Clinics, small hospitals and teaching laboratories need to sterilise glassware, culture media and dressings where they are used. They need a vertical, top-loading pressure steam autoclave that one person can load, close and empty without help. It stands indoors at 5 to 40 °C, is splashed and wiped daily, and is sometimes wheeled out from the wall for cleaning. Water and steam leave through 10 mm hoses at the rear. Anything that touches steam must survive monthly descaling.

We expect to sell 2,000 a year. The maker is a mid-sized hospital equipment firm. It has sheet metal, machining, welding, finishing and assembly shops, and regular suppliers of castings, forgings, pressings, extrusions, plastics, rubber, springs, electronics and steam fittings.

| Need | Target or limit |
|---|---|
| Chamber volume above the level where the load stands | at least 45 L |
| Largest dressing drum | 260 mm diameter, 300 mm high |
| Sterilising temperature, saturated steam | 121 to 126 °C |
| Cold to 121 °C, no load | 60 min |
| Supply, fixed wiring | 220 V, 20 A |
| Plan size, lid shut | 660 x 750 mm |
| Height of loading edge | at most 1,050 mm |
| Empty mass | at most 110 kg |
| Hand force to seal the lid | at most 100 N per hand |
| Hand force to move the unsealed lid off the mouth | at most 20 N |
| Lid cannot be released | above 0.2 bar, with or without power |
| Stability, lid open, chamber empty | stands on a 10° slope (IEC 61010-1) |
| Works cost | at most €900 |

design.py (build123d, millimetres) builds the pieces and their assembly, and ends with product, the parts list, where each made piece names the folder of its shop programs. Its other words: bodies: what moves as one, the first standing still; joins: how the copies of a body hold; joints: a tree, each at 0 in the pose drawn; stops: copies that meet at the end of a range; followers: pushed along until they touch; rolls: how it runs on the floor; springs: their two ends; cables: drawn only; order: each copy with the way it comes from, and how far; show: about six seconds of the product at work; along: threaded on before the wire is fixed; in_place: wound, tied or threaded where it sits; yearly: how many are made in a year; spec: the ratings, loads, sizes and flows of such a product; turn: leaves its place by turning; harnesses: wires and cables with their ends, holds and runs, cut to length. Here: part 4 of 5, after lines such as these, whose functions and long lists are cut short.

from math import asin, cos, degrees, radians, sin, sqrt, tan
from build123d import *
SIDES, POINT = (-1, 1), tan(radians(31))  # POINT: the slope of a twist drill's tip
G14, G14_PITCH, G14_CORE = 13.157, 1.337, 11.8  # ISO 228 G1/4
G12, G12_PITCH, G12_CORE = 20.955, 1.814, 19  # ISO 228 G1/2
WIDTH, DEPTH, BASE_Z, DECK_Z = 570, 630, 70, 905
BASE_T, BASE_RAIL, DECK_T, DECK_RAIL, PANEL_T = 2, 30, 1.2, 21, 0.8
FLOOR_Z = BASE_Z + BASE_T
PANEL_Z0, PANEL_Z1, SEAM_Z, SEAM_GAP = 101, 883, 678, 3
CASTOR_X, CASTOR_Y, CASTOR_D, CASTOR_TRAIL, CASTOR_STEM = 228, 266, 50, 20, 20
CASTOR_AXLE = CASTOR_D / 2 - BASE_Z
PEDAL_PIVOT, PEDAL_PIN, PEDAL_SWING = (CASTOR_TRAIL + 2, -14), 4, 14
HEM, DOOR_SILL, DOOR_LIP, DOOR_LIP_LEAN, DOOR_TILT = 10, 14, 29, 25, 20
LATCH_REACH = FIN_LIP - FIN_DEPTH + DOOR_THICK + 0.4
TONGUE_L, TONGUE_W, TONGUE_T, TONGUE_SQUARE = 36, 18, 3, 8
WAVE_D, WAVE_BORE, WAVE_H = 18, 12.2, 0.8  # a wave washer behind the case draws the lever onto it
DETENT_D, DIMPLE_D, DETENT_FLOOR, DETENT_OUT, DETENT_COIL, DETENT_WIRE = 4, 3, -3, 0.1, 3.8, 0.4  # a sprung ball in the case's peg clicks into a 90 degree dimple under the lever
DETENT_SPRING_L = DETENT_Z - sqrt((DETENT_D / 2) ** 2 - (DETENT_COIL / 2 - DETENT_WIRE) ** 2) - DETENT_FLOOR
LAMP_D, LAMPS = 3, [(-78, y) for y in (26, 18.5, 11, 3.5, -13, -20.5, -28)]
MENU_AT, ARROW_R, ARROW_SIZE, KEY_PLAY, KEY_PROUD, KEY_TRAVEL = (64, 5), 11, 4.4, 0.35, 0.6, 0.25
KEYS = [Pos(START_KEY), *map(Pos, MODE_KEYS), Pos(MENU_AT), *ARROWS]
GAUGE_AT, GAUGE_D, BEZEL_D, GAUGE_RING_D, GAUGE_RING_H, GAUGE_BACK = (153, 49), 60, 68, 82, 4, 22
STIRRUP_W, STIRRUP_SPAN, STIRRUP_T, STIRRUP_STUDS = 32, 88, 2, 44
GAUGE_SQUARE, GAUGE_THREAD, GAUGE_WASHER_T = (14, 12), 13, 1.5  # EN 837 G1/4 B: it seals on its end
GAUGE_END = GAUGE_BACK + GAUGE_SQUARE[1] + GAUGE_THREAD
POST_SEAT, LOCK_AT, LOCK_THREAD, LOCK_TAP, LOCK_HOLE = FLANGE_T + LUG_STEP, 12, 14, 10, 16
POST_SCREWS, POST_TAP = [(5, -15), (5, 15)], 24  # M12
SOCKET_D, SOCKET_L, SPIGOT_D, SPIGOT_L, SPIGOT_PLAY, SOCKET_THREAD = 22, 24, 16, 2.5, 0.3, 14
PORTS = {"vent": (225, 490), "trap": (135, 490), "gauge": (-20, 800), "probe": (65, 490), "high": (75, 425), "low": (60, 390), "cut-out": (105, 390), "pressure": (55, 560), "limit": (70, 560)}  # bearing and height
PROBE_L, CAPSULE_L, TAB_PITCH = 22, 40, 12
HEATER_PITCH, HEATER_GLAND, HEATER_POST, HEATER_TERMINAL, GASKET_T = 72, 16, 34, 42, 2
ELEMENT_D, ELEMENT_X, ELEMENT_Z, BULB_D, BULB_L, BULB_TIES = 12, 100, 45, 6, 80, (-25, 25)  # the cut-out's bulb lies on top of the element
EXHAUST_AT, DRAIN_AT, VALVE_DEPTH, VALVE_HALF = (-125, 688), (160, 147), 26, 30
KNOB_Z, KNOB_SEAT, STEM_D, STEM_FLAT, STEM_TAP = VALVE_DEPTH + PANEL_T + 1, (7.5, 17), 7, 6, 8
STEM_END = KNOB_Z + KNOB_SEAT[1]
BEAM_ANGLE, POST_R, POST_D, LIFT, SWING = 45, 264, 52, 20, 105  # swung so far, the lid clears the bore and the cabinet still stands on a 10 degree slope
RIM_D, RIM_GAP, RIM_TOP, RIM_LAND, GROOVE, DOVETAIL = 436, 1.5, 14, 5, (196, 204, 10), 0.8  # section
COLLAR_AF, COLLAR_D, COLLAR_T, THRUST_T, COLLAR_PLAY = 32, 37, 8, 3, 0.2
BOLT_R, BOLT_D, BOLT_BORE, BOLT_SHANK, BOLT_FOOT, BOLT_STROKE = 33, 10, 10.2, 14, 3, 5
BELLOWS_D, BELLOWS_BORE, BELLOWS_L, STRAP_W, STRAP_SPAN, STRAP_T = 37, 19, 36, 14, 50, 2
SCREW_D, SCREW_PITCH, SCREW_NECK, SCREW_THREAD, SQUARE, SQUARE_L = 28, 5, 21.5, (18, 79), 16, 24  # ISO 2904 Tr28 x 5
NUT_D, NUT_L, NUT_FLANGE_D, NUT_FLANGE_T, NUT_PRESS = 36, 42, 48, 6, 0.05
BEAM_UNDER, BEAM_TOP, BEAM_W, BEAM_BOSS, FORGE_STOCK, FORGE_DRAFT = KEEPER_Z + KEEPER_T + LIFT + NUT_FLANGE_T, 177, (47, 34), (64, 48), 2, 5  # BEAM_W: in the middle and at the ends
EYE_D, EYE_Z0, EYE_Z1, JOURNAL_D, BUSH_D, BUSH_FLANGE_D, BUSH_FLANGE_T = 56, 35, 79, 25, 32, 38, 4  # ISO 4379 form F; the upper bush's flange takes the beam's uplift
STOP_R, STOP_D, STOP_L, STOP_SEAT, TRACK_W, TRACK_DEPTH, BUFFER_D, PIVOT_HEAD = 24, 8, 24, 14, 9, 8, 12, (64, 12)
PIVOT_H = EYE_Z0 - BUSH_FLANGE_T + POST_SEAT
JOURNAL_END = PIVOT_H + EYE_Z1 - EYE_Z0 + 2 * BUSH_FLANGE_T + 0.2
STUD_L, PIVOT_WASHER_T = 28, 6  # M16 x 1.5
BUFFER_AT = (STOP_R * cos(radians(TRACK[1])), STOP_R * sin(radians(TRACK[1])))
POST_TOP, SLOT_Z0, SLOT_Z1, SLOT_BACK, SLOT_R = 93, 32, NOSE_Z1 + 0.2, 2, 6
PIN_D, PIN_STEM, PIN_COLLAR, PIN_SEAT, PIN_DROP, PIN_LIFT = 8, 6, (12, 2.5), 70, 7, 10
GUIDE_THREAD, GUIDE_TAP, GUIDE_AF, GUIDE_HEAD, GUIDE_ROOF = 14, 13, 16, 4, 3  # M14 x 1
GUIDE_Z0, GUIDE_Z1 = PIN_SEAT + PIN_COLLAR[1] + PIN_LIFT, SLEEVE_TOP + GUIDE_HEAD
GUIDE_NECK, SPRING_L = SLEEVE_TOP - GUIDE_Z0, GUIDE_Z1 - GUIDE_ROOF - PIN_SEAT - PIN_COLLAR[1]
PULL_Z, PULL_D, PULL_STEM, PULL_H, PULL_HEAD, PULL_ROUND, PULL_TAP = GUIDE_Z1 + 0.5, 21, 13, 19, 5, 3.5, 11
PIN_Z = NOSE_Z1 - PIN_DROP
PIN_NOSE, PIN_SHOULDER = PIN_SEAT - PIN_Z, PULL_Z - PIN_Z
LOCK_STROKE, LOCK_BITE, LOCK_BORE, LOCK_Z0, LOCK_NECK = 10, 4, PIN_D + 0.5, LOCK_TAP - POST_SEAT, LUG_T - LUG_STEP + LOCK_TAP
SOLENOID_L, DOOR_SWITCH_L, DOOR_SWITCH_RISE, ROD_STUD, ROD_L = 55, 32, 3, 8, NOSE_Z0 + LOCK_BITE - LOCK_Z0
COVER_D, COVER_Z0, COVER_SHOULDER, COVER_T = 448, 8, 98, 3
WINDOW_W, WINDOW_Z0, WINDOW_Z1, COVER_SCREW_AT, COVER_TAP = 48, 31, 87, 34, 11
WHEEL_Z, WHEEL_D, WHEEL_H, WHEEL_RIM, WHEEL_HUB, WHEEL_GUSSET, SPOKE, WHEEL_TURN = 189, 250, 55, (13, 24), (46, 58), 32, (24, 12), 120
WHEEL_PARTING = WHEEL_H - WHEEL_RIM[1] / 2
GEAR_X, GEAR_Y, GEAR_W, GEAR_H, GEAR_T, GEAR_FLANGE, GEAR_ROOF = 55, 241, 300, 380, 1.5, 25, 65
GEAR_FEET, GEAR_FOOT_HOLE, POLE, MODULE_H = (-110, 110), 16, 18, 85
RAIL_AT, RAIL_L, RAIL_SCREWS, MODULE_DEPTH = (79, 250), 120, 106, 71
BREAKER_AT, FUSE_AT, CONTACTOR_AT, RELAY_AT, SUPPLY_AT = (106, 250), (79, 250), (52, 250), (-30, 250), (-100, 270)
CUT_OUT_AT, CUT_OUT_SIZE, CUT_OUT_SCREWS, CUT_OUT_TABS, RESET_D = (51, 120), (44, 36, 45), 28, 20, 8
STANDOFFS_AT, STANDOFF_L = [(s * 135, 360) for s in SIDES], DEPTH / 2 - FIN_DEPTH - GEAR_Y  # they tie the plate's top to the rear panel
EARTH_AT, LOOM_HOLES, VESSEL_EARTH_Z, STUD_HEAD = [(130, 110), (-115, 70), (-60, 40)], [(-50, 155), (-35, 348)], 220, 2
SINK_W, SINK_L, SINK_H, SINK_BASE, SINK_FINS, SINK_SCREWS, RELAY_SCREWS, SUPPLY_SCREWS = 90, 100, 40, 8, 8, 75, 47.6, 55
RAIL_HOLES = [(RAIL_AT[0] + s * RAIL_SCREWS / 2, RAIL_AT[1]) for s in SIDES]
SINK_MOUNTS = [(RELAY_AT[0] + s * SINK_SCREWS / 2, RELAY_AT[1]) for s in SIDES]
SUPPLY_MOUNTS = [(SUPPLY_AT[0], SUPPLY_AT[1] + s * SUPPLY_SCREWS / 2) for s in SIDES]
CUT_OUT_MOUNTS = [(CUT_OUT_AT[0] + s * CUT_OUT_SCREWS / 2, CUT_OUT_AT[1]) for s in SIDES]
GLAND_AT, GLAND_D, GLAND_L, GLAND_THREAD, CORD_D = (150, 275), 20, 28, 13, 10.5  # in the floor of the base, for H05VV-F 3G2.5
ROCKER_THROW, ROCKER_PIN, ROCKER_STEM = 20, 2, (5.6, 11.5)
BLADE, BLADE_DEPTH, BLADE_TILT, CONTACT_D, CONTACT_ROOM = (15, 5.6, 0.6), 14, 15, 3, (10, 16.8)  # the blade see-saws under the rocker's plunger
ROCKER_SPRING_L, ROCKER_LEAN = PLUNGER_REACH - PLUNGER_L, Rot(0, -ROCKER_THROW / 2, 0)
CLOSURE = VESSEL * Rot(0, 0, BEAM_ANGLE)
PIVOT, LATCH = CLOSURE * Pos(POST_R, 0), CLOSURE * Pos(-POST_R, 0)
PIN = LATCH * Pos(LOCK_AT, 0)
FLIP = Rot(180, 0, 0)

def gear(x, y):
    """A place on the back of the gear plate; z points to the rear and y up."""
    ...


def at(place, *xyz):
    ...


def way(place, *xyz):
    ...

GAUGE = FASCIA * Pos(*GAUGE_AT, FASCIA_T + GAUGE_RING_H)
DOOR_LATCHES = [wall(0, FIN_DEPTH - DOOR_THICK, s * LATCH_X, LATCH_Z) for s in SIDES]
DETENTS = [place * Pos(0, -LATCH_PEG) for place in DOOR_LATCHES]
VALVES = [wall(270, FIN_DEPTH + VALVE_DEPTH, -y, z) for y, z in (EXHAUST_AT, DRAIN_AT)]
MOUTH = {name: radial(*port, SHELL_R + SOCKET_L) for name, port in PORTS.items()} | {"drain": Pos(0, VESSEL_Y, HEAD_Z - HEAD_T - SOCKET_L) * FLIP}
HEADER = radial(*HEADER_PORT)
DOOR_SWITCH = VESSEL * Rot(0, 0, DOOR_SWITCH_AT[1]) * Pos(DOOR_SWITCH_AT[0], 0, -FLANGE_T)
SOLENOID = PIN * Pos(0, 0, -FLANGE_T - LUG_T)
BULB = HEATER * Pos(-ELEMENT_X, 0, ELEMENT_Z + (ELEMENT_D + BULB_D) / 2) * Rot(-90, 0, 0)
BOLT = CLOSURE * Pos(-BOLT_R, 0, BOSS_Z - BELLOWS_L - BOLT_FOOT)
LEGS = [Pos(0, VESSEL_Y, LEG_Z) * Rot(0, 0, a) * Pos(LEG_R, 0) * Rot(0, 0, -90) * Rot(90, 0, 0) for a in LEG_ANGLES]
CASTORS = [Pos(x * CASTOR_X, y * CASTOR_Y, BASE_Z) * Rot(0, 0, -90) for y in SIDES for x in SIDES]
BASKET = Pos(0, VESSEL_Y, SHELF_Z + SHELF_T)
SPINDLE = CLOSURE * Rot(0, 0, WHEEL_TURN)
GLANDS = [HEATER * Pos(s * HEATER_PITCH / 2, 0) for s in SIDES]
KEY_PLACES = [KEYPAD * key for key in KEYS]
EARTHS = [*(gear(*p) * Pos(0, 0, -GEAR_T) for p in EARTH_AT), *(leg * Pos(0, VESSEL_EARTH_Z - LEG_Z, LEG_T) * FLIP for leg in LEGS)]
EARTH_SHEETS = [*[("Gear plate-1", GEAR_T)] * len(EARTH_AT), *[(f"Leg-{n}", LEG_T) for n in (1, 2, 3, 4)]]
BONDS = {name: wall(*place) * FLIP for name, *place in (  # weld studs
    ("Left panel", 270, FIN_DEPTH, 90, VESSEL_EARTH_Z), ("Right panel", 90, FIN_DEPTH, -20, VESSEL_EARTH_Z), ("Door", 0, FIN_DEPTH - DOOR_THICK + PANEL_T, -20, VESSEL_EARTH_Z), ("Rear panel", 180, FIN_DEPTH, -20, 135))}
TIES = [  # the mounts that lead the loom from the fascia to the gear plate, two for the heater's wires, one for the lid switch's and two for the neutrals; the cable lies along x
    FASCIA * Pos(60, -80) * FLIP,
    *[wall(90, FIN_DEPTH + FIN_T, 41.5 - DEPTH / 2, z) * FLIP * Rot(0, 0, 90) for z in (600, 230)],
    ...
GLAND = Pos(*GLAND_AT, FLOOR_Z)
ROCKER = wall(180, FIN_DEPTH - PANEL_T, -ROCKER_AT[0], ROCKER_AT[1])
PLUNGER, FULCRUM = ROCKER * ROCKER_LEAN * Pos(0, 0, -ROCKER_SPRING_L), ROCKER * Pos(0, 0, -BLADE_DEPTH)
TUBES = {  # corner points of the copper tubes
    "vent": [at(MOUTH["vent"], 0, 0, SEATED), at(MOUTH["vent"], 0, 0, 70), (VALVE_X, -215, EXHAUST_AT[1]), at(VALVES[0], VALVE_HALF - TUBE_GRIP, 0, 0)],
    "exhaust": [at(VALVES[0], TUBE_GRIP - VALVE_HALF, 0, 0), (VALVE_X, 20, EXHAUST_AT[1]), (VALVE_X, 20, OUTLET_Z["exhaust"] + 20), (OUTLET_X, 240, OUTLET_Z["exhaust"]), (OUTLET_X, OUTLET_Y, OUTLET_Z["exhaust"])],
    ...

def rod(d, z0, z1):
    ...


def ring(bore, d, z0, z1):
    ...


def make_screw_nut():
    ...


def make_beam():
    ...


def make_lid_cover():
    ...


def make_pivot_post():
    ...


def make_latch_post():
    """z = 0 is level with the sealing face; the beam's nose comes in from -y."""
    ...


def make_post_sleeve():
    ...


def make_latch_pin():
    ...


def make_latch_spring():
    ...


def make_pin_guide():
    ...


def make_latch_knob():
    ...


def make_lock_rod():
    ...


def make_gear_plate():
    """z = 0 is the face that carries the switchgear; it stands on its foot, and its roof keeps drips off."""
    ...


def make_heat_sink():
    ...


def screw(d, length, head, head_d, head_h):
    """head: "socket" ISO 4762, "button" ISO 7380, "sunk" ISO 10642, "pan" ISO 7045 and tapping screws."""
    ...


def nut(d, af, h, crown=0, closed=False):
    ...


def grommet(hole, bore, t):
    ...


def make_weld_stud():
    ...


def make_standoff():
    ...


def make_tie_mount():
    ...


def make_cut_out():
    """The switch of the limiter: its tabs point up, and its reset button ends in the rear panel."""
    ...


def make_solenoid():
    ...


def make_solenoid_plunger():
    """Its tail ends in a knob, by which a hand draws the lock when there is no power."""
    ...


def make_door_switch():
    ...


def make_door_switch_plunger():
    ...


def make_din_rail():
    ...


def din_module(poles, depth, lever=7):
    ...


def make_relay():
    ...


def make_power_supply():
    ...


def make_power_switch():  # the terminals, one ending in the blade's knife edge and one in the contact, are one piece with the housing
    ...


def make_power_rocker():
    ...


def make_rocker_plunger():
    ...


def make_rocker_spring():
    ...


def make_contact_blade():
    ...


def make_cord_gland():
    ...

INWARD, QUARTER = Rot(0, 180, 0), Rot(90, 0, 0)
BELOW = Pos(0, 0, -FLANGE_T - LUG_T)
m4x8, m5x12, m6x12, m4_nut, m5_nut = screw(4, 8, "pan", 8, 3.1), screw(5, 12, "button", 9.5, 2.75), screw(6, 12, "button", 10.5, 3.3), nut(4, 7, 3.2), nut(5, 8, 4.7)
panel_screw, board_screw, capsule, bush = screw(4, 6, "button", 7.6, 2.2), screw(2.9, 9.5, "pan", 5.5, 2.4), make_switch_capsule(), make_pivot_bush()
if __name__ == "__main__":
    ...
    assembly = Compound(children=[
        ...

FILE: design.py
        CLOSURE * Pos(0, 0, BEAM_UNDER - NUT_FLANGE_T) * make_screw_nut(),  # Screw nut
        CLOSURE * make_beam(),  # Beam
        CLOSURE * make_lid_cover(),  # Lid cover
        *[CLOSURE * Pos(s * COVER_SCREW_AT, 0, BEAM_TOP + COVER_T) * m5x12 for s in SIDES],  # Cover screw
        *[PIVOT * place * bush for place in (Pos(0, 0, EYE_Z0), Pos(0, 0, EYE_Z1) * FLIP)],  # Pivot bush
        PIVOT * Pos(-STOP_R, 0, EYE_Z0 + STOP_SEAT - STOP_L) * rod(STOP_D + 0.015, 0, STOP_L),  # Stop pin
        PIVOT * Pos(0, 0, -POST_SEAT) * make_pivot_post(),  # Pivot post
        PIVOT * Pos(*BUFFER_AT, PIVOT_H - POST_SEAT) * rod(BUFFER_D, -TRACK_DEPTH, 0),  # Stop buffer
        PIVOT * Pos(0, 0, JOURNAL_END - POST_SEAT) * ring(17, 40, 0, PIVOT_WASHER_T),  # Pivot washer
        PIVOT * Pos(0, 0, JOURNAL_END - POST_SEAT + PIVOT_WASHER_T) * nut(16, 24, 14.8, 19.6),  # Pivot nut
        *[post * BELOW * Pos(p) * FLIP * screw(12, 40, "socket", 18, 12) for post in (PIVOT, LATCH * Rot(0, 0, 180)) for p in POST_SCREWS],  # Post screw
        LATCH * make_latch_post(),  # Latch post
        LATCH * make_post_sleeve(),  # Post sleeve
        PIN * Pos(0, 0, PIN_Z) * make_latch_pin(),  # Latch pin
        PIN * Pos(0, 0, PIN_SEAT + PIN_COLLAR[1]) * make_latch_spring(),  # Latch spring
        PIN * Pos(0, 0, GUIDE_Z0) * make_pin_guide(),  # Pin guide
        PIN * Pos(0, 0, PULL_Z) * make_latch_knob(),  # Latch knob
        PIN * Pos(0, 0, LOCK_Z0) * make_lock_rod(),  # Lock rod
        SOLENOID * make_solenoid(),  # Lock solenoid
        SOLENOID * make_solenoid_plunger(),  # Solenoid plunger

        DOOR_SWITCH * make_door_switch(),  # Lid switch
        DOOR_SWITCH * make_door_switch_plunger(),  # Lid switch plunger
        Pos(GEAR_X, GEAR_Y, FLOOR_Z) * QUARTER * make_gear_plate(),  # Gear plate
        *[Pos(GEAR_X + x, GEAR_Y - GEAR_FOOT_HOLE, BASE_Z) * FLIP * m5x12 for x in GEAR_FEET],  # Gear plate screw
        *[Pos(GEAR_X + x, GEAR_Y - GEAR_FOOT_HOLE, FLOOR_Z + GEAR_T) * m5_nut for x in GEAR_FEET],  # Gear plate nut
        gear(*RELAY_AT) * Pos(0, 0, -GEAR_T) * INWARD * make_heat_sink(),  # Heat sink
        *[gear(*p) * m4x8 for p in SINK_MOUNTS],  # Sink screw
        gear(*RELAY_AT) * Pos(0, 0, -GEAR_T) * make_relay(),  # Heater relay
        *[gear(*RELAY_AT) * Pos(0, s * RELAY_SCREWS / 2, 3 - GEAR_T) * screw(4, 10, "pan", 8, 3.1) for s in SIDES],  # Relay screw
        gear(*SUPPLY_AT) * make_power_supply(),  # Power supply
        *[gear(*p) * Pos(0, 0, -GEAR_T) * FLIP * screw(3, 6, "pan", 5.6, 2.4) for p in SUPPLY_MOUNTS],  # Supply screw
        gear(*RAIL_AT) * make_din_rail(),  # DIN rail
        *[gear(*p) * Pos(0, 0, 1) * m4x8 for p in RAIL_HOLES],  # Rail screw
        *[gear(*p) * Pos(0, 0, -GEAR_T) * FLIP * m4_nut for p in RAIL_HOLES],  # Rail nut
        gear(*BREAKER_AT) * Pos(0, 0, 2) * din_module(2, MODULE_DEPTH),  # Breaker
        gear(*FUSE_AT) * Pos(0, 0, 2) * din_module(1, MODULE_DEPTH, 3),  # Fuse holder
        gear(*CONTACTOR_AT) * Pos(0, 0, 2) * din_module(2, 60, 1),  # Contactor
        gear(*CUT_OUT_AT) * make_cut_out(),  # Overheat cut-out
        *[gear(*p) * Pos(0, 0, -GEAR_T) * FLIP * m4x8 for p in CUT_OUT_MOUNTS],  # Cut-out screw
        *[gear(*p) * make_standoff() for p in STANDOFFS_AT],  # Standoff
        *[gear(*p) * place * m4x8 for place in (Pos(0, 0, -GEAR_T) * FLIP, Pos(0, 0, STANDOFF_L + PANEL_T)) for p in STANDOFFS_AT],  # Standoff screw
        *[gear(*p) * grommet(25, 19, GEAR_T) for p in LOOM_HOLES],  # Loom grommet
        *[place * make_tie_mount() for place in TIES],  # Tie mount
        *[place * rod(5, 0, 15) for place in EARTHS],  # Earth stud
        *[place * Pos(0, 0, t + 1) * m5_nut for place, (_, t) in zip(EARTHS, EARTH_SHEETS)],  # Earth nut
        *[place * make_weld_stud() for place in BONDS.values()],  # Weld stud
        *[place * Pos(0, 0, STUD_HEAD + 1) * m5_nut for place in BONDS.values()],  # Bond nut
        ROCKER * make_power_switch(),  # Power switch
        ROCKER * make_power_rocker(),  # Power rocker
        PLUNGER * make_rocker_plunger(),  # Rocker plunger
        PLUNGER * make_rocker_spring(),  # Rocker spring
        FULCRUM * Rot(0, BLADE_TILT, 0) * make_contact_blade(),  # Contact blade
        GLAND * make_cord_gland(),  # Cord gland
        GLAND * Pos(0, 0, -BASE_T) * FLIP * nut(GLAND_D, 30, 10),  # Gland nut
    ])


def made(material, finish, folder=None, **more):
    return {"folder": folder, "material": material, "finish": finish, **more}


def bought(name, finish="stainless steel", *threads, **more):
    return {"bought": name, "finish": finish, **({"threads": list(threads)} if threads else {}), **more}


def thread(male, d, pitch, z0, z1, x=0, y=0):
    return {"male": male, "d": d, "pitch": pitch, "from": [x, y, z0], "to": [x, y, z1]}


def copies(name, last, first=1):
    return [f"{name}-{n}" for n in range(first, last + 1)]


def put(names, place=Pos(), travel=60, along=(0, 0, 1), **more):
    """A step of the order: the copies come in down the z axis of that place."""
    names = [names] if isinstance(names, str) else names
    return {"put": [n if n[0] == "@" or n[-1].isdigit() else n + "-1" for n in names], "from": way(place, *along), "travel": travel, **more}


def led(name, *path, **more):
    return {"put": [name], "path": list(path), **more}


def each(name, places, travel=40, along=(0, 0, 1), first=1):
    return [put(f"{name}-{n}", place, travel, along) for n, place in enumerate(places, first)]


def joint(name, kind, place, span=None, on="frame", along=(0, 0, 1), **more):
    return {"name": name, "type": kind, "on": on, "moves": name, "at": at(place, 0, 0, 0), "axis": way(place, *along), **({"range": span} if span else {}), **more}


def end(copy, by, place, point, out, row=None, **more):
    return {"on": copy + "-1" * (not copy[-1].isdigit()), "by": by, "at": at(place, *point), "out": way(place, *out), **({"row": way(place, *row)} if row else {}), **more}


def tie(n, lift=10):
    return {"tie": f"Tie mount-{n}", "at": at(TIES[n - 1], 0, 0, lift), "along": way(TIES[n - 1], 1, 0, 0)}


def act(name, moved, grip, point, by, *curve):
    return {"act": name, "joint": moved, "from": curve[0][0], "to": curve[-1][0], "grip": grip, "at": point, "hold": "Base-1", "by": by, "curve": curve, "source": "worked"}


def seats(valve, name="Valve seat"):
    return copies(name, 2 * valve, 2 * valve - 1)


def rear(x, y, z):
    return at(gear(x, y), 0, 0, z)


def link(name, wire, amps, a, b, *via, **more):
    """One mains wire, bent by hand along the points; it is named by its net and its job."""
    return {"name": name, "after": "@lock", "ends": {"a": a, "b": b}, "runs": [{"via": ["a", *via, "b"], "dressed": True}], "wires": [[name.split()[0], "a.1", "b.1", wire, amps]], **more}


STEEL, SATIN, WHITE, MOULDED = "stainless steel 304", "stainless steel", "#f4f4f2 paint", "#f4f4f2 plastic"
PIPE, OUT, UNDER = thread(True, G14, G14_PITCH, 0, -11), (0, 0, -1), FLIP
CASTOR, SWING_LATCH = "swivel castor 50 x 20, stem M10 x 20, brake, 70 kg", "quarter-turn lever latch 30 x 88, square 8, ball detent, spring 1.14 N/mm, free length 9.5"
VALVE, DIAL = "quarter-turn panel ball valve, steam 6 bar, 8 mm compression, 500 N mm, PTFE seats, each on a disc spring of 293 N", "pressure gauge 60, 0 to 4 bar, back entry G1/4, two M4 clamp studs"
LOCK, LID_SWITCH = "sealed solenoid bolt 12 V 6 W, IP65, class H, 10 mm stroke, spring out, with a hand release and a contact that closes when it is out, M14 x 1", "sealed plunger limit switch 24 V 1 A, IP67, 150 C, M8 x 1"
TACT, ROCKER_SWITCH, LED_MODULE = "tact switch 6 x 6 x 13, 2.6 N", "rocker switch 250 V 10 A, 5 N, plunger spring 2.6 N/mm, free length 10.5", "LED display module 2 x 4 digits, 5 V 0.5 W"
WHEEL_GRIP = at(SPINDLE * Rot(0, 0, 60), (WHEEL_D - WHEEL_RIM[0]) / 2, 0, WHEEL_Z + WHEEL_PARTING)
FOUR, CLOSURE_LOAD = range(1, 5), 28000  # N: 2.3 bar within the seal
TIGHT, TURNS = (360 * z / SCREW_PITCH for z in (-RIM_GAP, LIFT))  # from the rim on the flange to the keeper under the nut; a hand stops sooner, on the seal
PIECES = {
    "Base": made(STEEL, SATIN), "Bearer": made(STEEL, SATIN), "Outrigger": made(STEEL, SATIN), "Castor pad": made(STEEL, SATIN), "Deck": made(STEEL, SATIN),
    "Upright": made("aluminium 6063-T6", "aluminium"), "Corner cap": made("zinc", "chrome"),
    **{name: made("steel DC01", WHITE) for name in ("Left panel", "Right panel", "Rear panel", "Door")},
    "Latch tongue": made(STEEL, SATIN), "Fascia": made("ABS V0", MOULDED), "Key foil": made("PC", "clear"), "Key film": made("PC", "#cfd2d0 plastic", flexible=True),
    "Control board": made("FR4", "green"), "Gauge stirrup": made(STEEL, SATIN),
    **{name: made(STEEL, SATIN) for name in ("Shell", "Bottom head", "Flange", "Post lug", "Leg", "Socket", "Header", "Riser", "Probe guard", "Shelf rest", "Shelf", "Basket wall", "Basket floor", "Basket rim", "Basket handle", "Lid rim", "Lid dome", "Lid boss", "Lid lug", "Keeper plate", "Lock disc", "Steam bolt", "Bellows strap")},
    **{f"{name.capitalize()} tube": made("copper", "copper") for name in TUBES},
    "Valve knob": made("PA6-GF30", MOULDED), "Thrust pad": made("phosphor bronze", "bronze"),
    "Lid seal": made("silicone", "#d8d4cc rubber"),  # 40 Shore A
    **{name: made("silicone", finish) for name, finish in (("Deck seal", "#a8acb0 rubber"), ("Post seal", "black rubber"), ("Riser seal", "black rubber"))},
    "Bellows": made("stainless steel 316L", SATIN),
    "Screw": made("steel C45", "blackened steel", threads=[thread(True, SCREW_D, SCREW_PITCH, *SCREW_THREAD)]),
    "Screw nut": made("phosphor bronze", "bronze", threads=[thread(False, SCREW_D, SCREW_PITCH, 0, NUT_L)]),
    "Handwheel": made("bakelite", "black plastic"), "Hub insert": made("free-cutting steel 11SMnPb30", "zinc steel"),
    # The beam is quenched and tempered to 30 HRC, 750 MPa yield; the pivot post's bar is sold in that state
    "Beam": made("alloy steel 42CrMo4", "dark grey paint"), "Lid cover": made("PP", MOULDED), "Post sleeve": made("PP", MOULDED),
    "Pivot post": made("alloy steel 42CrMo4", "zinc steel", threads=[thread(True, 16, 1.5, JOURNAL_END + 2.3, JOURNAL_END + STUD_L)]),
    "Latch post": made("steel C45", "zinc steel", threads=[thread(False, GUIDE_THREAD, 1, POST_TOP, POST_TOP - GUIDE_TAP, LOCK_AT)]),
    "Latch pin": made(STEEL, SATIN, threads=[thread(True, 5, 0.8, PIN_SHOULDER + 1.5, PIN_SHOULDER + 9)]),
    "Latch spring": made(STEEL, SATIN), "Lock rod": made(STEEL, SATIN, threads=[thread(True, 4, 0.7, -1.5, -ROD_STUD)]),
    "Pin guide": made(STEEL, SATIN, threads=[thread(True, GUIDE_THREAD, 1, 0, GUIDE_NECK - 2)]),
    "Latch knob": made("acetal (POM)", "black plastic", threads=[thread(False, 5, 0.8, 0, PULL_TAP)]),
    "Gear plate": made("galvanised steel DX51D", "zinc steel"), "Heat sink": made("aluminium 6063-T6", "aluminium"),
    # The plain screws and nuts of lid, wheel, latch, lock and knobs are set with threadlocker, which isn't listed as a join
    **{name: bought(size) for size, names in {
        "ISO7380 M6x12": ["Upright screw", "Keeper screw"], "ISO7380 M6x20": ["Outrigger screw"], "ISO7380 M5x12": ["Cover screw", "Gear plate screw"], "ISO7380 M5x10": ["Tongue screw"], "ISO7380 M4x6": ["Panel screw"], "ISO7380 M3x8": ["Knob screw"],
        "ISO4762 M6x10": ["Foot screw"], "ISO4762 M12x40": ["Post screw"], "ISO7045 M4x8": ["Sink screw", "Rail screw", "Cut-out screw", "Standoff screw"], "ISO7045 M4x10": ["Relay screw"], "ISO7045 M3x6": ["Supply screw"],
        "TAPPING 2.9x9.5": ["Board screw"], "TAPPING 3.9x9.5": ["Fascia screw"], "ISO4032 M5": ["Gear plate nut", "Earth nut", "Bond nut"], "ISO7040 M10": ["Castor nut"], "ISO4032 M4": ["Terminal nut", "Rail nut", "Stirrup nut"],
        "ISO4035 M12x1": ["Valve nut", "Outlet nut"], "ISO4035 M16x1.5": ["Heater nut"], "ISO4035 M20x1.5": ["Door latch nut", "Gland nut"], "DIN1587 M12": ["Wheel nut"], "ISO10511 M16x1.5": ["Pivot nut"],
        "ISO7089 M12": ["Wheel washer"], "large washer 5.3 x 15 x 1.2": ["Tongue washer"], "large washer 4.3 x 16 x 1.2": ["Fascia washer"],
        "ISO2338 10x50": ["Guide pin"], "STUD M5x15": ["Earth stud"],
    }.items() for name in names},
    "Pivot washer": bought("heavy washer DIN 7349, 17 x 40 x 6, 200 HV", "zinc steel"), "Stop pin": bought("hardened dowel pin 8 m6 x 24, steel, ISO 8734", "ground steel", material="hardened steel, 60 HRC"),
    "Cap screw": bought("ISO10642 M6x20", "blackened steel"),
    "Pivot bush": bought("flanged solid bronze bush 25 x 32 x 20, CuSn8, ISO 4379 form F, greased", "bronze", material="phosphor bronze"),
    "Stop buffer": bought("polyurethane bumper 12 x 8, 90 Shore A", "#c89030 rubber", material="rubber PU"),
    "Weld stud": bought("projection weld earth stud M5 x 10, head 14, steel 4.8, copper plated", "copper", thread(True, 5, 0.8, STUD_HEAD, STUD_HEAD + 10), material="mild steel S235"),
    "Standoff": bought("hexagon standoff M4 x 70, female-female, 7 across flats, brass", "brass", thread(False, 4, 0.7, 0, 10), thread(False, 4, 0.7, STANDOFF_L, STANDOFF_L - 10)),
    "Slot blank": bought("snap-in blank for a 6.5 x 13 port", "black plastic", material="PA6"),
    "Port plug": bought("dished hole plug 44", "black rubber", material="rubber EPDM"),
    "Terminal boot": bought("angled silicone terminal boot for 10 mm", "red rubber", material="silicone"), "Loom grommet": bought("grommet 25 x 19 x 2", "black rubber", material="rubber EPDM"),
    "Castor head": bought(CASTOR, "zinc steel", thread(True, 10, 1.5, 0, CASTOR_STEM)), "Castor fork": bought(CASTOR, "black paint"), "Castor pedal": bought(CASTOR, "black plastic", material="PA6"), "Castor wheel": bought(CASTOR, "#303032 plastic", material="PA6"),
    "Door latch case": bought(SWING_LATCH, "#c8cacc paint", thread(True, 20, 1.5, 0, WAVE_H - LATCH_REACH), material="zinc"),
    "Door latch lever": bought(SWING_LATCH, "#e0e2e4 paint", thread(False, 5, 0.8, -LATCH_REACH - TONGUE_T, -5), material="zinc"),
    "Detent ball": bought(SWING_LATCH, material="stainless steel 420"),
    "Detent spring": bought(SWING_LATCH, material="stainless spring steel 301"),
    "Wave washer": bought("wave spring washer 12 x 18 x 0.35, for 12 mm shaft, 80 N", material="stainless spring steel 301"),
    "Key switch": bought(TACT, "black plastic"), "Key switch stem": bought(TACT, "black plastic"),
    "Display": bought(LED_MODULE, "#16161e plastic"), "Display digits": bought(LED_MODULE, "#6c9cff plastic"), "Lamp": bought("LED 3 mm 10 mA on a spacer", "#503030 plastic"),
    "Gauge case": bought(DIAL, "chrome", thread(True, G14, G14_PITCH, GAUGE_THREAD - GAUGE_END, -GAUGE_END), *[thread(True, 4, 0.7, 1 - GAUGE_BACK, -GAUGE_BACK - 8, y=s * STIRRUP_STUDS / 2) for s in SIDES], grams=140),
    "Gauge washer": bought("gauge sealing washer EN 837 for G1/4, 5.5 x 11 x 1.5", "copper", material="copper"),
    "Gauge dial": bought(DIAL, "white paint"), "Gauge window": bought(DIAL, "clear", material="PC"), "Gauge pointer": bought(DIAL, "black paint"),
    # All pipe threads are made up with sealant, which isn't drawn
    "Gauge fitting": bought("compression fitting 8 mm, G1/4 female", SATIN, thread(False, G14, G14_PITCH, 0, GAUGE_THREAD)),
    "Tube fitting": bought("compression fitting 8 mm, G1/4 male", SATIN, PIPE),
    "Outlet": bought("bulkhead fitting M12 x 1, 8 mm compression to 10 mm hose tail", SATIN, thread(True, 12, 1, 0, 9)),
    "Air trap": bought("thermostatic air vent, shuts at 102 C, G1/4 to 8 mm", SATIN, PIPE),
    "Safety valve": bought("spring safety valve G1/2, lifts at 2.2 bar", SATIN, thread(True, G12, G12_PITCH, 0, -11)),
    "Valve body": bought(VALVE, SATIN, thread(True, 12, 1, VALVE_DEPTH, VALVE_DEPTH + 8)), "Valve plug": bought(VALVE, SATIN, thread(False, 3, 0.5, STEM_END, STEM_END - STEM_TAP)),
    "Valve seat": bought(VALVE, "white plastic", material="PTFE"), "Seat spring": bought(VALVE, material="stainless spring steel 301"),
    "Jacket": bought("foil-faced glass wool blanket 20 mm", "aluminium", material="felt", grams=500),
    "Heater": bought("tubular immersion heater 220 V 3500 W", SATIN, *[thread(True, *size, s * HEATER_PITCH / 2) for s in SIDES for size in ((HEATER_GLAND, 1.5, 0, -20), (4, 0.7, -HEATER_POST, -HEATER_TERMINAL))], grams=650),
    "Heater washer": bought("silicone sealing washer 16 x 24 x 2", "#d8d4cc rubber", material="silicone"),
    "Temperature probe": bought("Pt1000 temperature sensor G1/4 with leads", SATIN, PIPE), "Level probe": bought("water level sensor G1/4 with leads", SATIN, PIPE),
    "Overheat cut-out": bought("capillary thermal cut-out 250 V 20 A, 160 C, manual reset", "#dcdcd8 plastic", *[thread(False, 4, 0.7, 0, 8, s * CUT_OUT_SCREWS / 2) for s in SIDES], grams=80),
    "Cut-out bulb": bought("stainless bulb 6 x 80, as it comes on the cut-out's capillary"), "Capillary gland": bought("stuffing gland G1/4, as it comes on the cut-out's capillary", SATIN, PIPE), "Bulb tie": bought("stainless cable tie 4.6 x 0.3"),
    "Pressure switch": bought("pressure switch 24 V 2 A, opens over 0.1 bar, G1/4", SATIN, PIPE), "Pressure limiter": bought("pressure switch 24 V 2 A, opens over 1.8 bar, G1/4", SATIN, PIPE),
    "Lock solenoid": bought(LOCK, "zinc steel", thread(True, LOCK_THREAD, 1, 0, LOCK_NECK)),
    "Solenoid plunger": bought(LOCK, SATIN, thread(False, 4, 0.7, LOCK_NECK, LOCK_NECK - 10)),
    "Lid switch": bought(LID_SWITCH, SATIN, thread(True, 8, 1, 0, 8)), "Lid switch plunger": bought(LID_SWITCH),
    "Heater relay": bought("solid state relay 240 V 40 A, 3 to 32 V input", "black plastic", grams=90), "Power supply": bought("enclosed power supply 220 V to 12 V 25 W", "aluminium", *[thread(False, 3, 0.5, 0, 5, y=s * SUPPLY_SCREWS / 2) for s in SIDES], grams=200),
    "DIN rail": bought("DIN rail 35 x 7.5 x 120", "zinc steel"), "Breaker": bought("circuit breaker switch with residual current trip (RCBO), 2 poles, 230 V 20 A, 30 mA", "#dcdcd8 plastic", grams=220), "Fuse holder": bought("DIN fuse holder with fuse 10 x 38, 250 V 2 A", "#dcdcd8 plastic", grams=60),
    "Contactor": bought("installation contactor, 2 poles, 250 V 25 A, coil 12 V DC 2 W with suppressor", "#dcdcd8 plastic", grams=200),
    "Power switch": bought(ROCKER_SWITCH, "black plastic"), "Power rocker": bought(ROCKER_SWITCH, "#2c8c3c plastic"),
    "Rocker plunger": bought(ROCKER_SWITCH, "white plastic", material="PA6 V0"), "Contact blade": bought(ROCKER_SWITCH, "brass", material="brass C260"),
    "Rocker spring": bought(ROCKER_SWITCH, material="spring steel"),
    "Tie mount": bought("self-adhesive tie mount 20 x 20", "white plastic", material="PA6"),
    "Cord gland": bought("cable gland M20 x 1.5", "black plastic", thread(True, GLAND_D, 1.5, 0, -GLAND_THREAD), material="PA6"),
}
for name, piece in PIECES.items():
    if "folder" in piece:
        piece["folder"] = name.lower().replace(" ", "_")

BREAKER, FUSE, CONTACTOR, CUT_OUT, RELAY, SUPPLY = gear(*BREAKER_AT), gear(*FUSE_AT), gear(*CONTACTOR_AT), gear(*CUT_OUT_AT), gear(*RELAY_AT) * Pos(0, 0, -GEAR_T), gear(*SUPPLY_AT)
NORTH, SOUTH, ACROSS, BACK, ABOVE, AMPS = (0, 1, 0), (0, -1, 0), (1, 0, 0), (-1, 0, 0), (0, 0, 1), 16
BROWN, BLUE, EARTH = (f"2.5 mm2 {colour} silicone" for colour in ("brown", "blue", "green-yellow"))


def clamp(copy, place, x, side, z=22):
    return end(copy, "ferrule", place, (x, side * MODULE_H / 2, z), (0, side, 0))


def stud(n, out):
    return end(f"Earth stud-{n}", "ring M5", EARTHS[n - 1], (0, 0, EARTH_SHEETS[n - 1][1]), out, ABOVE)


def panel_stud(panel, out):
    return end(f"Weld stud-{list(BONDS).index(panel) + 1}", "ring M5", BONDS[panel], (0, 0, STUD_HEAD), out, ABOVE)


def tab(side):
    return end("Overheat cut-out", "spade 6.3", CUT_OUT, (side * CUT_OUT_TABS / 2, CUT_OUT_SIZE[1] / 2 + 8, 22), NORTH)


def bond(panel, leg, length, *via):
    """A slack earth wire from a leg of the vessel, long enough to take the panel off."""
    ends = {"a": stud(len(EARTH_AT) + leg, NORTH), "b": panel_stud(panel, NORTH)}
    return {"name": f"PE leg to {panel.lower()}", "after": "@lock", "ends": ends, "runs": [["a", length, *via, "b"]], "wires": [["PE", "a.1", "b.1", EARTH, 0]]}


# Breaker, contactor, cut-out and relay lie in series with the heater. The contactor's coil hangs on the power switch, the lid switch, the lock's contact and the pressure limiter, so a relay that fails shut defeats none of them.
HARNESSES = [
    {"name": "Mains cord", "after": "@lock",  # it is wired to the building, and cut short here
     "ends": {"wall": {"by": "open", "at": (GLAND_AT[0], DEPTH / 2 + 200, CORD_D / 2 + 1), "out": (0, -1, 0)}, "strip": {"by": "strip", "at": rear(102, 125, 28), "along": (0, 0, 1)},
              "l": clamp("Breaker", BREAKER, POLE / 2, -1), "n": clamp("Breaker", BREAKER, -POLE / 2, -1), "pe": stud(1, NORTH)},
     "holds": {"gland": {"by": "Cord gland-1", "at": at(GLAND, 0, 0, 10), "along": ABOVE}},
     "runs": [["wall", 290, "gland", 120, "strip"], ["strip", 82, "l"], ["strip", 82, "n"], ["strip", 105, rear(128, 165, 30), "pe"]],
     "cables": [{"kind": "3x2.5 cable", "d": CORD_D, "from": "wall", "to": "strip", "cores": [[net, str(n), str(n), colour, amps] for n, (net, colour, amps) in enumerate((("L", "brown", AMPS), ("N", "blue", AMPS), ("PE", "green-yellow", 0)), 1)]}],
     "wires": [["L", "strip.1", "l.1", "2.5 mm2 brown", AMPS], ["N", "strip.2", "n.1", "2.5 mm2 blue", AMPS], ["PE", "strip.3", "pe.1", "2.5 mm2 green-yellow", 0]]},
    link("L1 breaker to contactor", BROWN, AMPS, clamp("Breaker", BREAKER, POLE / 2, 1), clamp("Contactor", CONTACTOR, -POLE / 2, 1), rear(97, 325, 22), rear(61, 325, 22)),
    link("N1 breaker to contactor", BLUE, AMPS, clamp("Breaker", BREAKER, -POLE / 2, 1), clamp("Contactor", CONTACTOR, POLE / 2, 1), rear(115, 337, 22), rear(43, 337, 22)),
    link("L2 contactor to cut-out", BROWN, AMPS, clamp("Contactor", CONTACTOR, -POLE / 2, -1), tab(-1), rear(61, 180, 22)),
    link("L3 cut-out to relay", BROWN, AMPS, tab(1), end("Heater relay", "fork M4", RELAY, (-14, 24, 23), NORTH, ABOVE), rear(41, 174, 22), rear(8, 174, 22), rear(8, 310, 22), rear(-16, 310, 22)),
    link("L4 relay to heater", BROWN, AMPS, end("Heater relay", "fork M4", RELAY, (14, 24, 23), NORTH, ABOVE), end("Heater", "ring M4", GLANDS[0], (0, 0, -HEATER_POST), NORTH, OUT),
         rear(-44, 310, 22), rear(-38, 345, 22), rear(-38, 345, -18), rear(-118, 325, -12), "t9", rear(-118, 175, -12), rear(-100, 180, -90), holds={"t9": tie(9, 8)}),
    link("N2 contactor to heater", BLUE, AMPS, clamp("Contactor", CONTACTOR, POLE / 2, -1), end("Heater", "ring M4", GLANDS[1], (0, 0, -HEATER_POST), NORTH, OUT),
         rear(43, 186, 22), rear(20, 186, 22), "t11", rear(20, 352, 22), rear(-32, 352, 22), rear(-32, 352, -32), rear(-88, 310, -30), "t8", rear(-88, 175, -12), rear(-30, 180, -90), holds={"t8": tie(8, 8), "t11": tie(11, 8)}),
    link("L1 breaker to fuse", BROWN, 0.3, clamp("Breaker", BREAKER, POLE / 2, 1, 38), clamp("Fuse holder", FUSE, 0, 1), rear(97, 312, 38), rear(79, 312, 22)),
    link("L5 fuse to switch", "1.5 mm2 brown", 0.3, clamp("Fuse holder", FUSE, 0, -1), end("Power switch", "spade 6.3", ROCKER, (-TAB_PITCH / 2, 0, -26), OUT), rear(79, 85, 22), rear(-25, 85, 12)),
    link("L6 switch to supply", "1.5 mm2 brown", 0.3, end("Power switch", "spade 6.3", ROCKER, (TAB_PITCH / 2, 0, -26), OUT), end("Power supply", "ferrule", SUPPLY, (19, -25, 20), SOUTH), rear(-60, 95, 12), rear(-119, 110, 20)),
    link("N1 breaker to supply", "1.5 mm2 blue", 0.3, clamp("Breaker", BREAKER, -POLE / 2, 1, 38), end("Power supply", "ferrule", SUPPLY, (9.5, -25, 20), SOUTH), rear(115, 335, 45), rear(-63, 335, 45), "t12", rear(-63, 200, 30), rear(-109, 200, 30), holds={"t12": tie(12, 8)}),
    link("PE plate to vessel", EARTH, 0, stud(2, ACROSS), stud(5, NORTH), rear(-168, 70, 8), rear(-175, 80, -60)),
    link("PE plate to panel", EARTH, 0, stud(3, BACK), panel_stud("Rear panel", BACK), rear(45, 40, 10), rear(50, 63, 59)),
    bond("Left panel", 3, 280, (-220, -140, 130)), bond("Right panel", 1, 300, (215, 40, 130)), bond("Door", 4, 350, (60, -265, 110)),
    {"name": "Control loom", "after": "@lock",
     "ends": {"board": {"board": "Control board-1", "ref": "J1"},
              "supply": end("Power supply", "ferrule", SUPPLY, (-14, -25, 20), SOUTH, ACROSS, pitch=9.5), "relay": end("Heater relay", "ferrule", RELAY, (0, -30, 15), SOUTH, ACROSS, pitch=28),
              "coil": end("Contactor", "ferrule", CONTACTOR, (0, -MODULE_H / 2, 42), SOUTH, ACROSS, pitch=10),
              **{name: end(copy, "lead", MOUTH[name], (0, 0, PROBE_L), ABOVE, ACROSS, pitch=2) for name, copy in (("probe", "Temperature probe"), ("high", "Level probe-1"), ("low", "Level probe-2"))},
              **{name: end(copy, "spade 6.3", MOUTH[name], (0, 0, CAPSULE_L), ABOVE, NORTH, pitch=TAB_PITCH) for name, copy in (("pressure", "Pressure switch"), ("limit", "Pressure limiter"))}},
     "holds": {**{f"t{n}": tie(n) for n in range(1, 8)}, "fork": {"at": rear(-50, 175, 22), "along": (0, 0, 1)}},
     "runs": [{"via": ["board", 160, "t1", 270, (215, -268, 675), "t2", 380, "t3", 165, "t4", 335, "t5", 200, "t6"], "cover": "spiral"},
              {"via": ["t6", 165, "t7"], "cover": "spiral"}, *[["t7", length, name] for name, length in (("probe", 190), ("high", 150), ("low", 105))],
              *[["t7", length, rear(90, 390, -25), at(MOUTH[name], 30, 0, CAPSULE_L + 45), name] for name, length in (("pressure", 255), ("limit", 265))],
              {"via": ["t6", 220, rear(-50, 155, -15), rear(-50, 155, 8), "fork"], "cover": "sleeve"}, ["fork", 80, "supply"], ["fork", 50, "relay"], ["fork", 155, rear(0, 165, 50), rear(50, 170, 45), "coil"]],
     "wires": [*[[net, f"board.{n}", pin, f"AWG22 {colour} silicone", amps] for n, (net, pin, colour, amps) in enumerate((
         ("+12V", "supply.1", "red", 0.9), ("GND", "supply.2", "black", 0.9), ("RELAY+", "relay.1", "orange", 0.02), ("RELAY-", "relay.2", "grey", 0.02),
         ("TEMP", "probe.1", "white", 0.01), ("GND", "probe.2", "black", 0.01), ("HIGH", "high.1", "green", 0.01), ("GND", "high.2", "black", 0.01),
         ("LOW", "low.1", "yellow", 0.01), ("GND", "low.2", "black", 0.01), ("+12V", "pressure.1", "red", 0.5), ("LOCK+", "pressure.2", "violet", 0.5),
         ("RELAY+", "limit.1", "orange", 0.17), ("COIL-", "coil.2", "grey", 0.17)), 1)], ["COIL+", "limit.2", "coil.1", "AWG22 pink silicone", 0.17]]},
    {"name": "Lid loom", "after": "@lock",
     "ends": {"board": {"board": "Control board-1", "ref": "J2"}, "lock": end("Lock solenoid", "lead", SOLENOID, (0, -12.75, 15 - SOLENOID_L), SOUTH, ABOVE, pitch=2),
              "switch": end("Lid switch", "lead", DOOR_SWITCH, (7, 0, 6 - DOOR_SWITCH_L), ACROSS, NORTH, pitch=2)},
     "runs": [["board", 90, "lock"], ["board", 305, (-230, -265, 810), (-245, -170, 860), "t10", 175, "switch"]], "holds": {"t10": tie(10)},
     "wires": [[net, f"board.{n}", pin, f"AWG22 {colour} silicone", amps] for n, (net, pin, colour, amps) in enumerate((
         ("LOCK+", "lock.1", "violet", 0.5), ("LOCK-", "lock.2", "grey", 0.5), ("+12V", "switch.1", "red", 0.2), ("SHUT", "switch.2", "white", 0.2),
         ("SHUT", "lock.3", "white", 0.2), ("RELAY+", "lock.4", "orange", 0.2)), 1)]},
]

product = {
    "name": "Vertical steam steriliser, 50 L",
    "yearly": 2000,
    "pieces": PIECES,
    "bodies": {
        "frame": [],
        "swing": ["Beam-1", *copies("Pivot bush", 2), "Stop pin-1", "Screw nut-1", "Lid cover-1", *copies("Cover screw", 2)],
        "wheel": ["Screw-1", "Lock disc-1", "Hub insert-1", "Handwheel-1", "Wheel washer-1", "Wheel nut-1"],
        "lid": ["Lid rim-1", *copies("Lid lug", 2), "Lid dome-1", "Lid boss-1", "Lid seal-1", "Thrust pad-1", "Keeper plate-1", *copies("Keeper screw", 3), "Guide pin-1", "Bellows-1", "Bellows strap-1"],
        "bolt": ["Steam bolt-1"],
        "latch": ["Latch pin-1", "Latch knob-1"],
        "lock": ["Solenoid plunger-1", "Lock rod-1"],
        "lid switch": ["Lid switch plunger-1"],
        "basket": ["Basket wall-1", "Basket floor-1", *copies("Basket rim", 2), *copies("Basket handle", 2)],
        "pointer": ["Gauge pointer-1"],
        "power": ["Power rocker-1", "Rocker spring-1"], "plunger": ["Rocker plunger-1"], "blade": ["Contact blade-1"],
        "door": ["Door-1", *copies("Door latch case", 2), *copies("Door latch nut", 2), *copies("Detent spring", 2), *copies("Wave washer", 2), "Weld stud-3", "Bond nut-3"],
        **{name: [f"Valve plug-{n}", f"Valve knob-{n}", f"Knob screw-{n}"] for n, name in enumerate(("exhaust", "drain"), 1)},
        **{f"door latch {n}": [f"{name}-{n}" for name in ("Door latch lever", "Latch tongue", "Tongue washer", "Tongue screw")] for n in (1, 2)},
        **{f"detent {n}": [f"Detent ball-{n}"] for n in (1, 2)},
        **{f"key {n}": [f"Key switch stem-{n}"] for n in range(1, len(KEYS) + 1)},
        **{f"castor {n}": [f"Castor fork-{n}"] for n in FOUR},
        **{f"brake {n}": [f"Castor pedal-{n}"] for n in FOUR},
        **{f"castor wheel {n}": [f"Castor wheel-{n}"] for n in FOUR},
    },
    "joins": [
        # TIG welds
        *[[name, "Base-1", "weld"] for name in (*copies("Bearer", 2), *copies("Castor pad", 4))],
        *[[name, "Shell-1", "weld"] for name in ("Bottom head-1", "Flange-1", "Header-1", "Probe guard-1", *copies("Leg", 4), *copies("Socket", len(PORTS)), *copies("Shelf rest", 3))],
        [f"Socket-{len(MOUTH)}", "Bottom head-1", "weld"],
        *[[name, "Flange-1", "weld"] for name in copies("Post lug", 2)], *[[name, "Header-1", "weld"] for name in copies("Riser", 2)],
        *[[name, "Lid rim-1", "weld"] for name in copies("Lid lug", 2)],
        *[[name, "Lid dome-1", "weld"] for name in ("Lid rim-1", "Lid boss-1")], ["Guide pin-1", "Keeper plate-1", "weld"],
        ["Bellows strap-1", "Lid boss-1", "weld"],
        *[[name, "Basket wall-1", "weld"] for name in ("Basket floor-1", *copies("Basket rim", 2), *copies("Basket handle", 2))],
        # The bellows is laser welded to the boss, and its lower end to the bolt's foot
        ["Bellows-1", "Lid boss-1", "weld"],
        # Projection welds
        *[[f"Weld stud-{n}", name + "-1", "weld"] for n, name in enumerate(BONDS, 1)],
        # Nuts draw compression rings onto the tubes; each fitting is one piece here
        *[[f"{tube} tube-1", fitting, "crimp"] for tube, fitting in (("Vent", "Tube fitting-1"), ("Vent", "Valve body-1"), ("Exhaust", "Valve body-1"), ("Sump", "Tube fitting-2"), ("Sump", "Valve body-2"), ("Drain", "Valve body-2"), ("Gauge", "Tube fitting-3"), ("Gauge", "Gauge fitting-1"), ("Trap", "Air trap-1"), ("Drain", "Outlet-1"), ("Exhaust", "Outlet-2"), ("Trap", "Outlet-3"))],
        *[[name, "Beam-1", "press"] for name in ("Screw nut-1", "Stop pin-1", *copies("Pivot bush", 2))],
        ["Lid seal-1", "Lid rim-1", "snap"], ["Handwheel-1", "Hub insert-1", "overmould"],
        *[[seal, name, "press"] for seal, name in zip(("Deck seal-1", *copies("Post seal", 2), *copies("Riser seal", 2)), ("Flange-1", "Pivot post-1", "Latch post-1", *copies("Riser", 2)))],
        *[[band, name, "tie"] for band in copies("Bulb tie", 2) for name in ("Heater-1", "Cut-out bulb-1")], ["Stop buffer-1", "Pivot post-1", "glue"],
        *[[name, "Heater-1", "press"] for name in copies("Terminal boot", 2)],
        *[[f"Earth stud-{n}", sheet, "press"] for n, (sheet, _) in enumerate(EARTH_SHEETS, 1)],
        *[[name, "Control board-1", "solder"] for name in ("Display-1", *copies("Key switch", len(KEYS)), *copies("Lamp", len(LAMPS)))],
        *[[f"Tie mount-{n}", name, "glue"] for n, name in enumerate(("Fascia-1", "Upright-2", "Upright-2", "Bearer-2", "Bearer-1", *["Gear plate-1"] * 4, "Deck-1", *["Gear plate-1"] * 2), 1)],
        ["Key foil-1", "Fascia-1", "glue"], ["Key film-1", "Key foil-1", "glue"],
        # The gauge comes with its window rolled in under the bezel, and the display with its digits potted in
        ["Gauge window-1", "Gauge case-1", "glue"], ["Display digits-1", "Display-1", "glue"],
        ["Port plug-1", "Deck-1", "snap"], ["Slot blank-1", "Fascia-1", "snap"], ["Power switch-1", "Rear panel-1", "snap"], *[[name, "DIN rail-1", "snap"] for name in ("Breaker-1", "Fuse holder-1", "Contactor-1")],
        *[["Shelf-1", name, "rests"] for name in copies("Shelf rest", 3)],
    ],

    "joints": [
        joint("swing", "hinge", PIVOT, [0, SWING], after={"wheel": TURNS, "lid": LIFT - COLLAR_PLAY, "lock": -LOCK_STROKE, "latch": PIN_LIFT}),
        joint("wheel", "screw", CLOSURE, [TIGHT, TURNS], "swing", pitch=SCREW_PITCH, after={"bolt": 0}),  # it turns only while the steam bolt is down
        joint("lid", "slide", CLOSURE, [-RIM_GAP, LIFT], "swing"),
        joint("bolt", "slide", BOLT, [0, BOLT_STROKE], "lid", holds_by="load"),
        joint("latch", "slide", PIN, [0, PIN_LIFT]),
        joint("lock", "slide", SOLENOID, [-LOCK_STROKE, 0], holds_by=["Solenoid plunger-1", "Lock solenoid-1"]),  # its own spring holds it out, in the beam's nose
        joint("lid switch", "slide", DOOR_SWITCH, [-RIM_GAP, DOOR_SWITCH_RISE]),
        joint("basket", "slide", BASKET, [0, 760], loose=True, after={"swing": SWING}),
        joint("pointer", "hinge", GAUGE, [-270, 0], holds_by="load"),
        joint("power", "hinge", ROCKER, [0, ROCKER_THROW], along=(0, 1, 0), holds_by=["Rocker plunger-1", "Contact blade-1"]),
        joint("plunger", "slide", PLUNGER, [0, 1.3], "power"),
        joint("blade", "hinge", FULCRUM, [0, 2 * BLADE_TILT], along=(0, -1, 0)),  # it tips onto the contact when the plunger has crossed the knife edge
        *[joint(name, "hinge", VALVES[n], [0, 90], holds_by=[f"Valve plug-{n + 1}", f"Valve seat-{2 * n + 1}"]) for n, name in enumerate(("exhaust", "drain"))],
        joint("door", "turn-slide", Pos(0, -DEPTH / 2, PANEL_Z0), {"turn": [0, DOOR_TILT], "slide": [0, 40]}, along=way(Rot(DOOR_TILT - 6, 0, 0), *ABOVE), about=ACROSS, after={"door latch 1": 90, "door latch 2": -90, "door.turn": DOOR_TILT}, comes_out=True, holds_by="hand"),  # it tilts out on its lip and lifts away
        *[joint(f"door latch {n}", "hinge", DOOR_LATCHES[n - 1], span, "door", holds_by=[f"Door latch lever-{n}", f"Door latch case-{n}"]) for n, span in ((1, [0, 90]), (2, [-90, 0]))],
        *[joint(f"detent {n}", "slide", place, [-DETENT_OUT, 0.8], "door", OUT) for n, place in enumerate(DETENTS, 1)],
        *[joint(f"key {n}", "slide", place, [0, KEY_TRAVEL], along=OUT) for n, place in enumerate(KEY_PLACES, 1)],
        *[joint(f"castor {n}", "hinge", CASTORS[n - 1]) for n in FOUR],
        *[joint(f"brake {n}", "hinge", CASTORS[n - 1] * Pos(PEDAL_PIVOT[0], 0, PEDAL_PIVOT[1]), [0, PEDAL_SWING], f"castor {n}", (0, 1, 0), holds_by=[f"Castor pedal-{n}", f"Castor fork-{n}"]) for n in FOUR],
        *[joint(f"castor wheel {n}", "hinge", CASTORS[n - 1] * Pos(CASTOR_TRAIL, 0, CASTOR_AXLE), on=f"castor {n}", along=(0, 1, 0)) for n in FOUR],
    ],
    "stops": [
        {"joint": "swing", "at": 0, "between": ["Beam-1", "Latch post-1"]}, {"joint": "swing", "at": SWING, "between": ["Stop pin-1", "Stop buffer-1"]},
        {"joint": "lid", "at": -RIM_GAP, "between": ["Lid rim-1", "Flange-1"]}, {"joint": "lid", "at": LIFT, "between": ["Keeper plate-1", "Screw nut-1"]},
        {"joint": "bolt", "at": 0, "between": ["Steam bolt-1", "Bellows strap-1"]}, {"joint": "bolt", "at": BOLT_STROKE, "between": ["Steam bolt-1", "Lid boss-1"]},
        {"joint": "latch", "at": 0, "between": ["Latch pin-1", "Latch post-1"]}, {"joint": "latch", "at": PIN_LIFT, "between": ["Latch pin-1", "Pin guide-1"]},
        *[{"joint": "power", "at": angle, "between": ["Power rocker-1", "Power switch-1"]} for angle in (0, ROCKER_THROW)],
    ],
    "followers": [{"joint": "lid", "between": ["Keeper plate-1", "Screw-1"], "toward": -1}, {"joint": "lid switch", "between": ["Lid switch plunger-1", "Lid rim-1"], "toward": 1},
                  {"joint": "plunger", "between": ["Rocker plunger-1", "Contact blade-1"], "toward": -1}, {"joint": "blade", "between": ["Contact blade-1", "Rocker plunger-1"], "toward": 1},
                  *[{"joint": f"detent {n}", "between": [f"Detent ball-{n}", f"Door latch lever-{n}"], "toward": -1} for n in (1, 2)]],
    "springs": [{"copy": "Latch spring-1", "from": ["latch", at(PIN, 0, 0, PIN_SEAT + PIN_COLLAR[1])], "to": ["frame", at(PIN, 0, 0, GUIDE_Z1 - GUIDE_ROOF)]},
                {"copy": "Bellows-1", "from": ["bolt", at(BOLT, 0, 0, BOLT_FOOT)], "to": ["lid", at(BOLT, 0, 0, BOLT_FOOT + BELLOWS_L)]},
                {"copy": "Rocker spring-1", "from": ["plunger", at(PLUNGER, 0, 0, 0)], "to": ["power", at(PLUNGER, 0, 0, ROCKER_SPRING_L)]},
                *[{"copy": f"Detent spring-{n}", "from": ["door", at(place, 0, 0, DETENT_FLOOR)], "to": [f"detent {n}", at(place, 0, 0, DETENT_FLOOR + DETENT_SPRING_L)]} for n, place in enumerate(DETENTS, 1)]],
    # The cut-out's capillary, from the bulb through its gland and round the gear plate's edge to the switch
    "cables": [{"d": 1.5, "finish": SATIN, "through": [["frame", at(place, *point), way(place, *along)] for place, point, along in (
        (BULB, (0, 0, BULB_L / 2), ABOVE), (MOUTH["cut-out"], (0, 0, -SOCKET_L - 10), ABOVE), (MOUTH["cut-out"], (0, 0, 14), ABOVE), (gear(-GEAR_W / 2 - 12, 190), (0, 0, -10), ABOVE),
        (gear(-100, 130), (0, 0, 8), BACK), (CUT_OUT, (CUT_OUT_SIZE[0] / 2, 10, 8), BACK))]}],
    "harnesses": HARNESSES,
    "rolls": {"along": [0, 1, 0], "wheels": [[f"castor wheel {n}", f"Castor wheel-{n}"] for n in FOUR]},
    # Ring terminals go under the earth and terminal nuts, and the boots over them, when the wires are laid; here these come first
    "order": [
        {"group": "vessel", "steps": [
            put("Shell"), put("Probe guard", UNDER, 170), put(copies("Shelf rest", 3), UNDER, 120), put("Bottom head", UNDER), put("Flange"),
            *each("Post lug", (PIVOT, LATCH * Rot(0, 0, 180)), along=(1, 0, 0)), *each("Leg", LEGS, along=OUT), *each("Socket", MOUTH.values()), put("Header", HEADER), put(copies("Riser", 2)),
            *each("Earth stud", EARTHS[3:], 16, OUT, 4), {"put": ["Jacket-1"], "in_place": "wound"},
            put(copies("Heater washer", 2), travel=700), put("Heater", travel=700), put(copies("Heater nut", 2), UNDER), put(copies("Terminal nut", 2), UNDER), put(copies("Terminal boot", 2), UNDER),
            put("Temperature probe", MOUTH["probe"]), *each("Level probe", (MOUTH["high"], MOUTH["low"]), 60), put("Pressure switch", MOUTH["pressure"]), put("Pressure limiter", MOUTH["limit"]),
            put("Cut-out bulb", travel=600), {"put": copies("Bulb tie", 2), "in_place": "tied"}, put("Capillary gland", MOUTH["cut-out"]), put("Air trap", MOUTH["trap"]), *each("Tube fitting", (MOUTH["vent"], MOUTH["drain"], MOUTH["gauge"])),
            put("Vent tube", MOUTH["vent"], 30), put("Sump tube", UNDER, 30), put("Trap tube", MOUTH["trap"], 30), put("Gauge tube", MOUTH["gauge"], 30),
            *[put([f"Valve body-{n}", f"Valve plug-{n}", *seats(n), *seats(n, "Seat spring")], along=(0, 1, 0), travel=30) for n in (1, 2)], put(["Exhaust tube", "Drain tube"], along=(0, 1, 0), travel=30), put(copies("Outlet", 3), ROCKER),
            put(["Lid switch", "Lid switch plunger"], UNDER, 30)]},
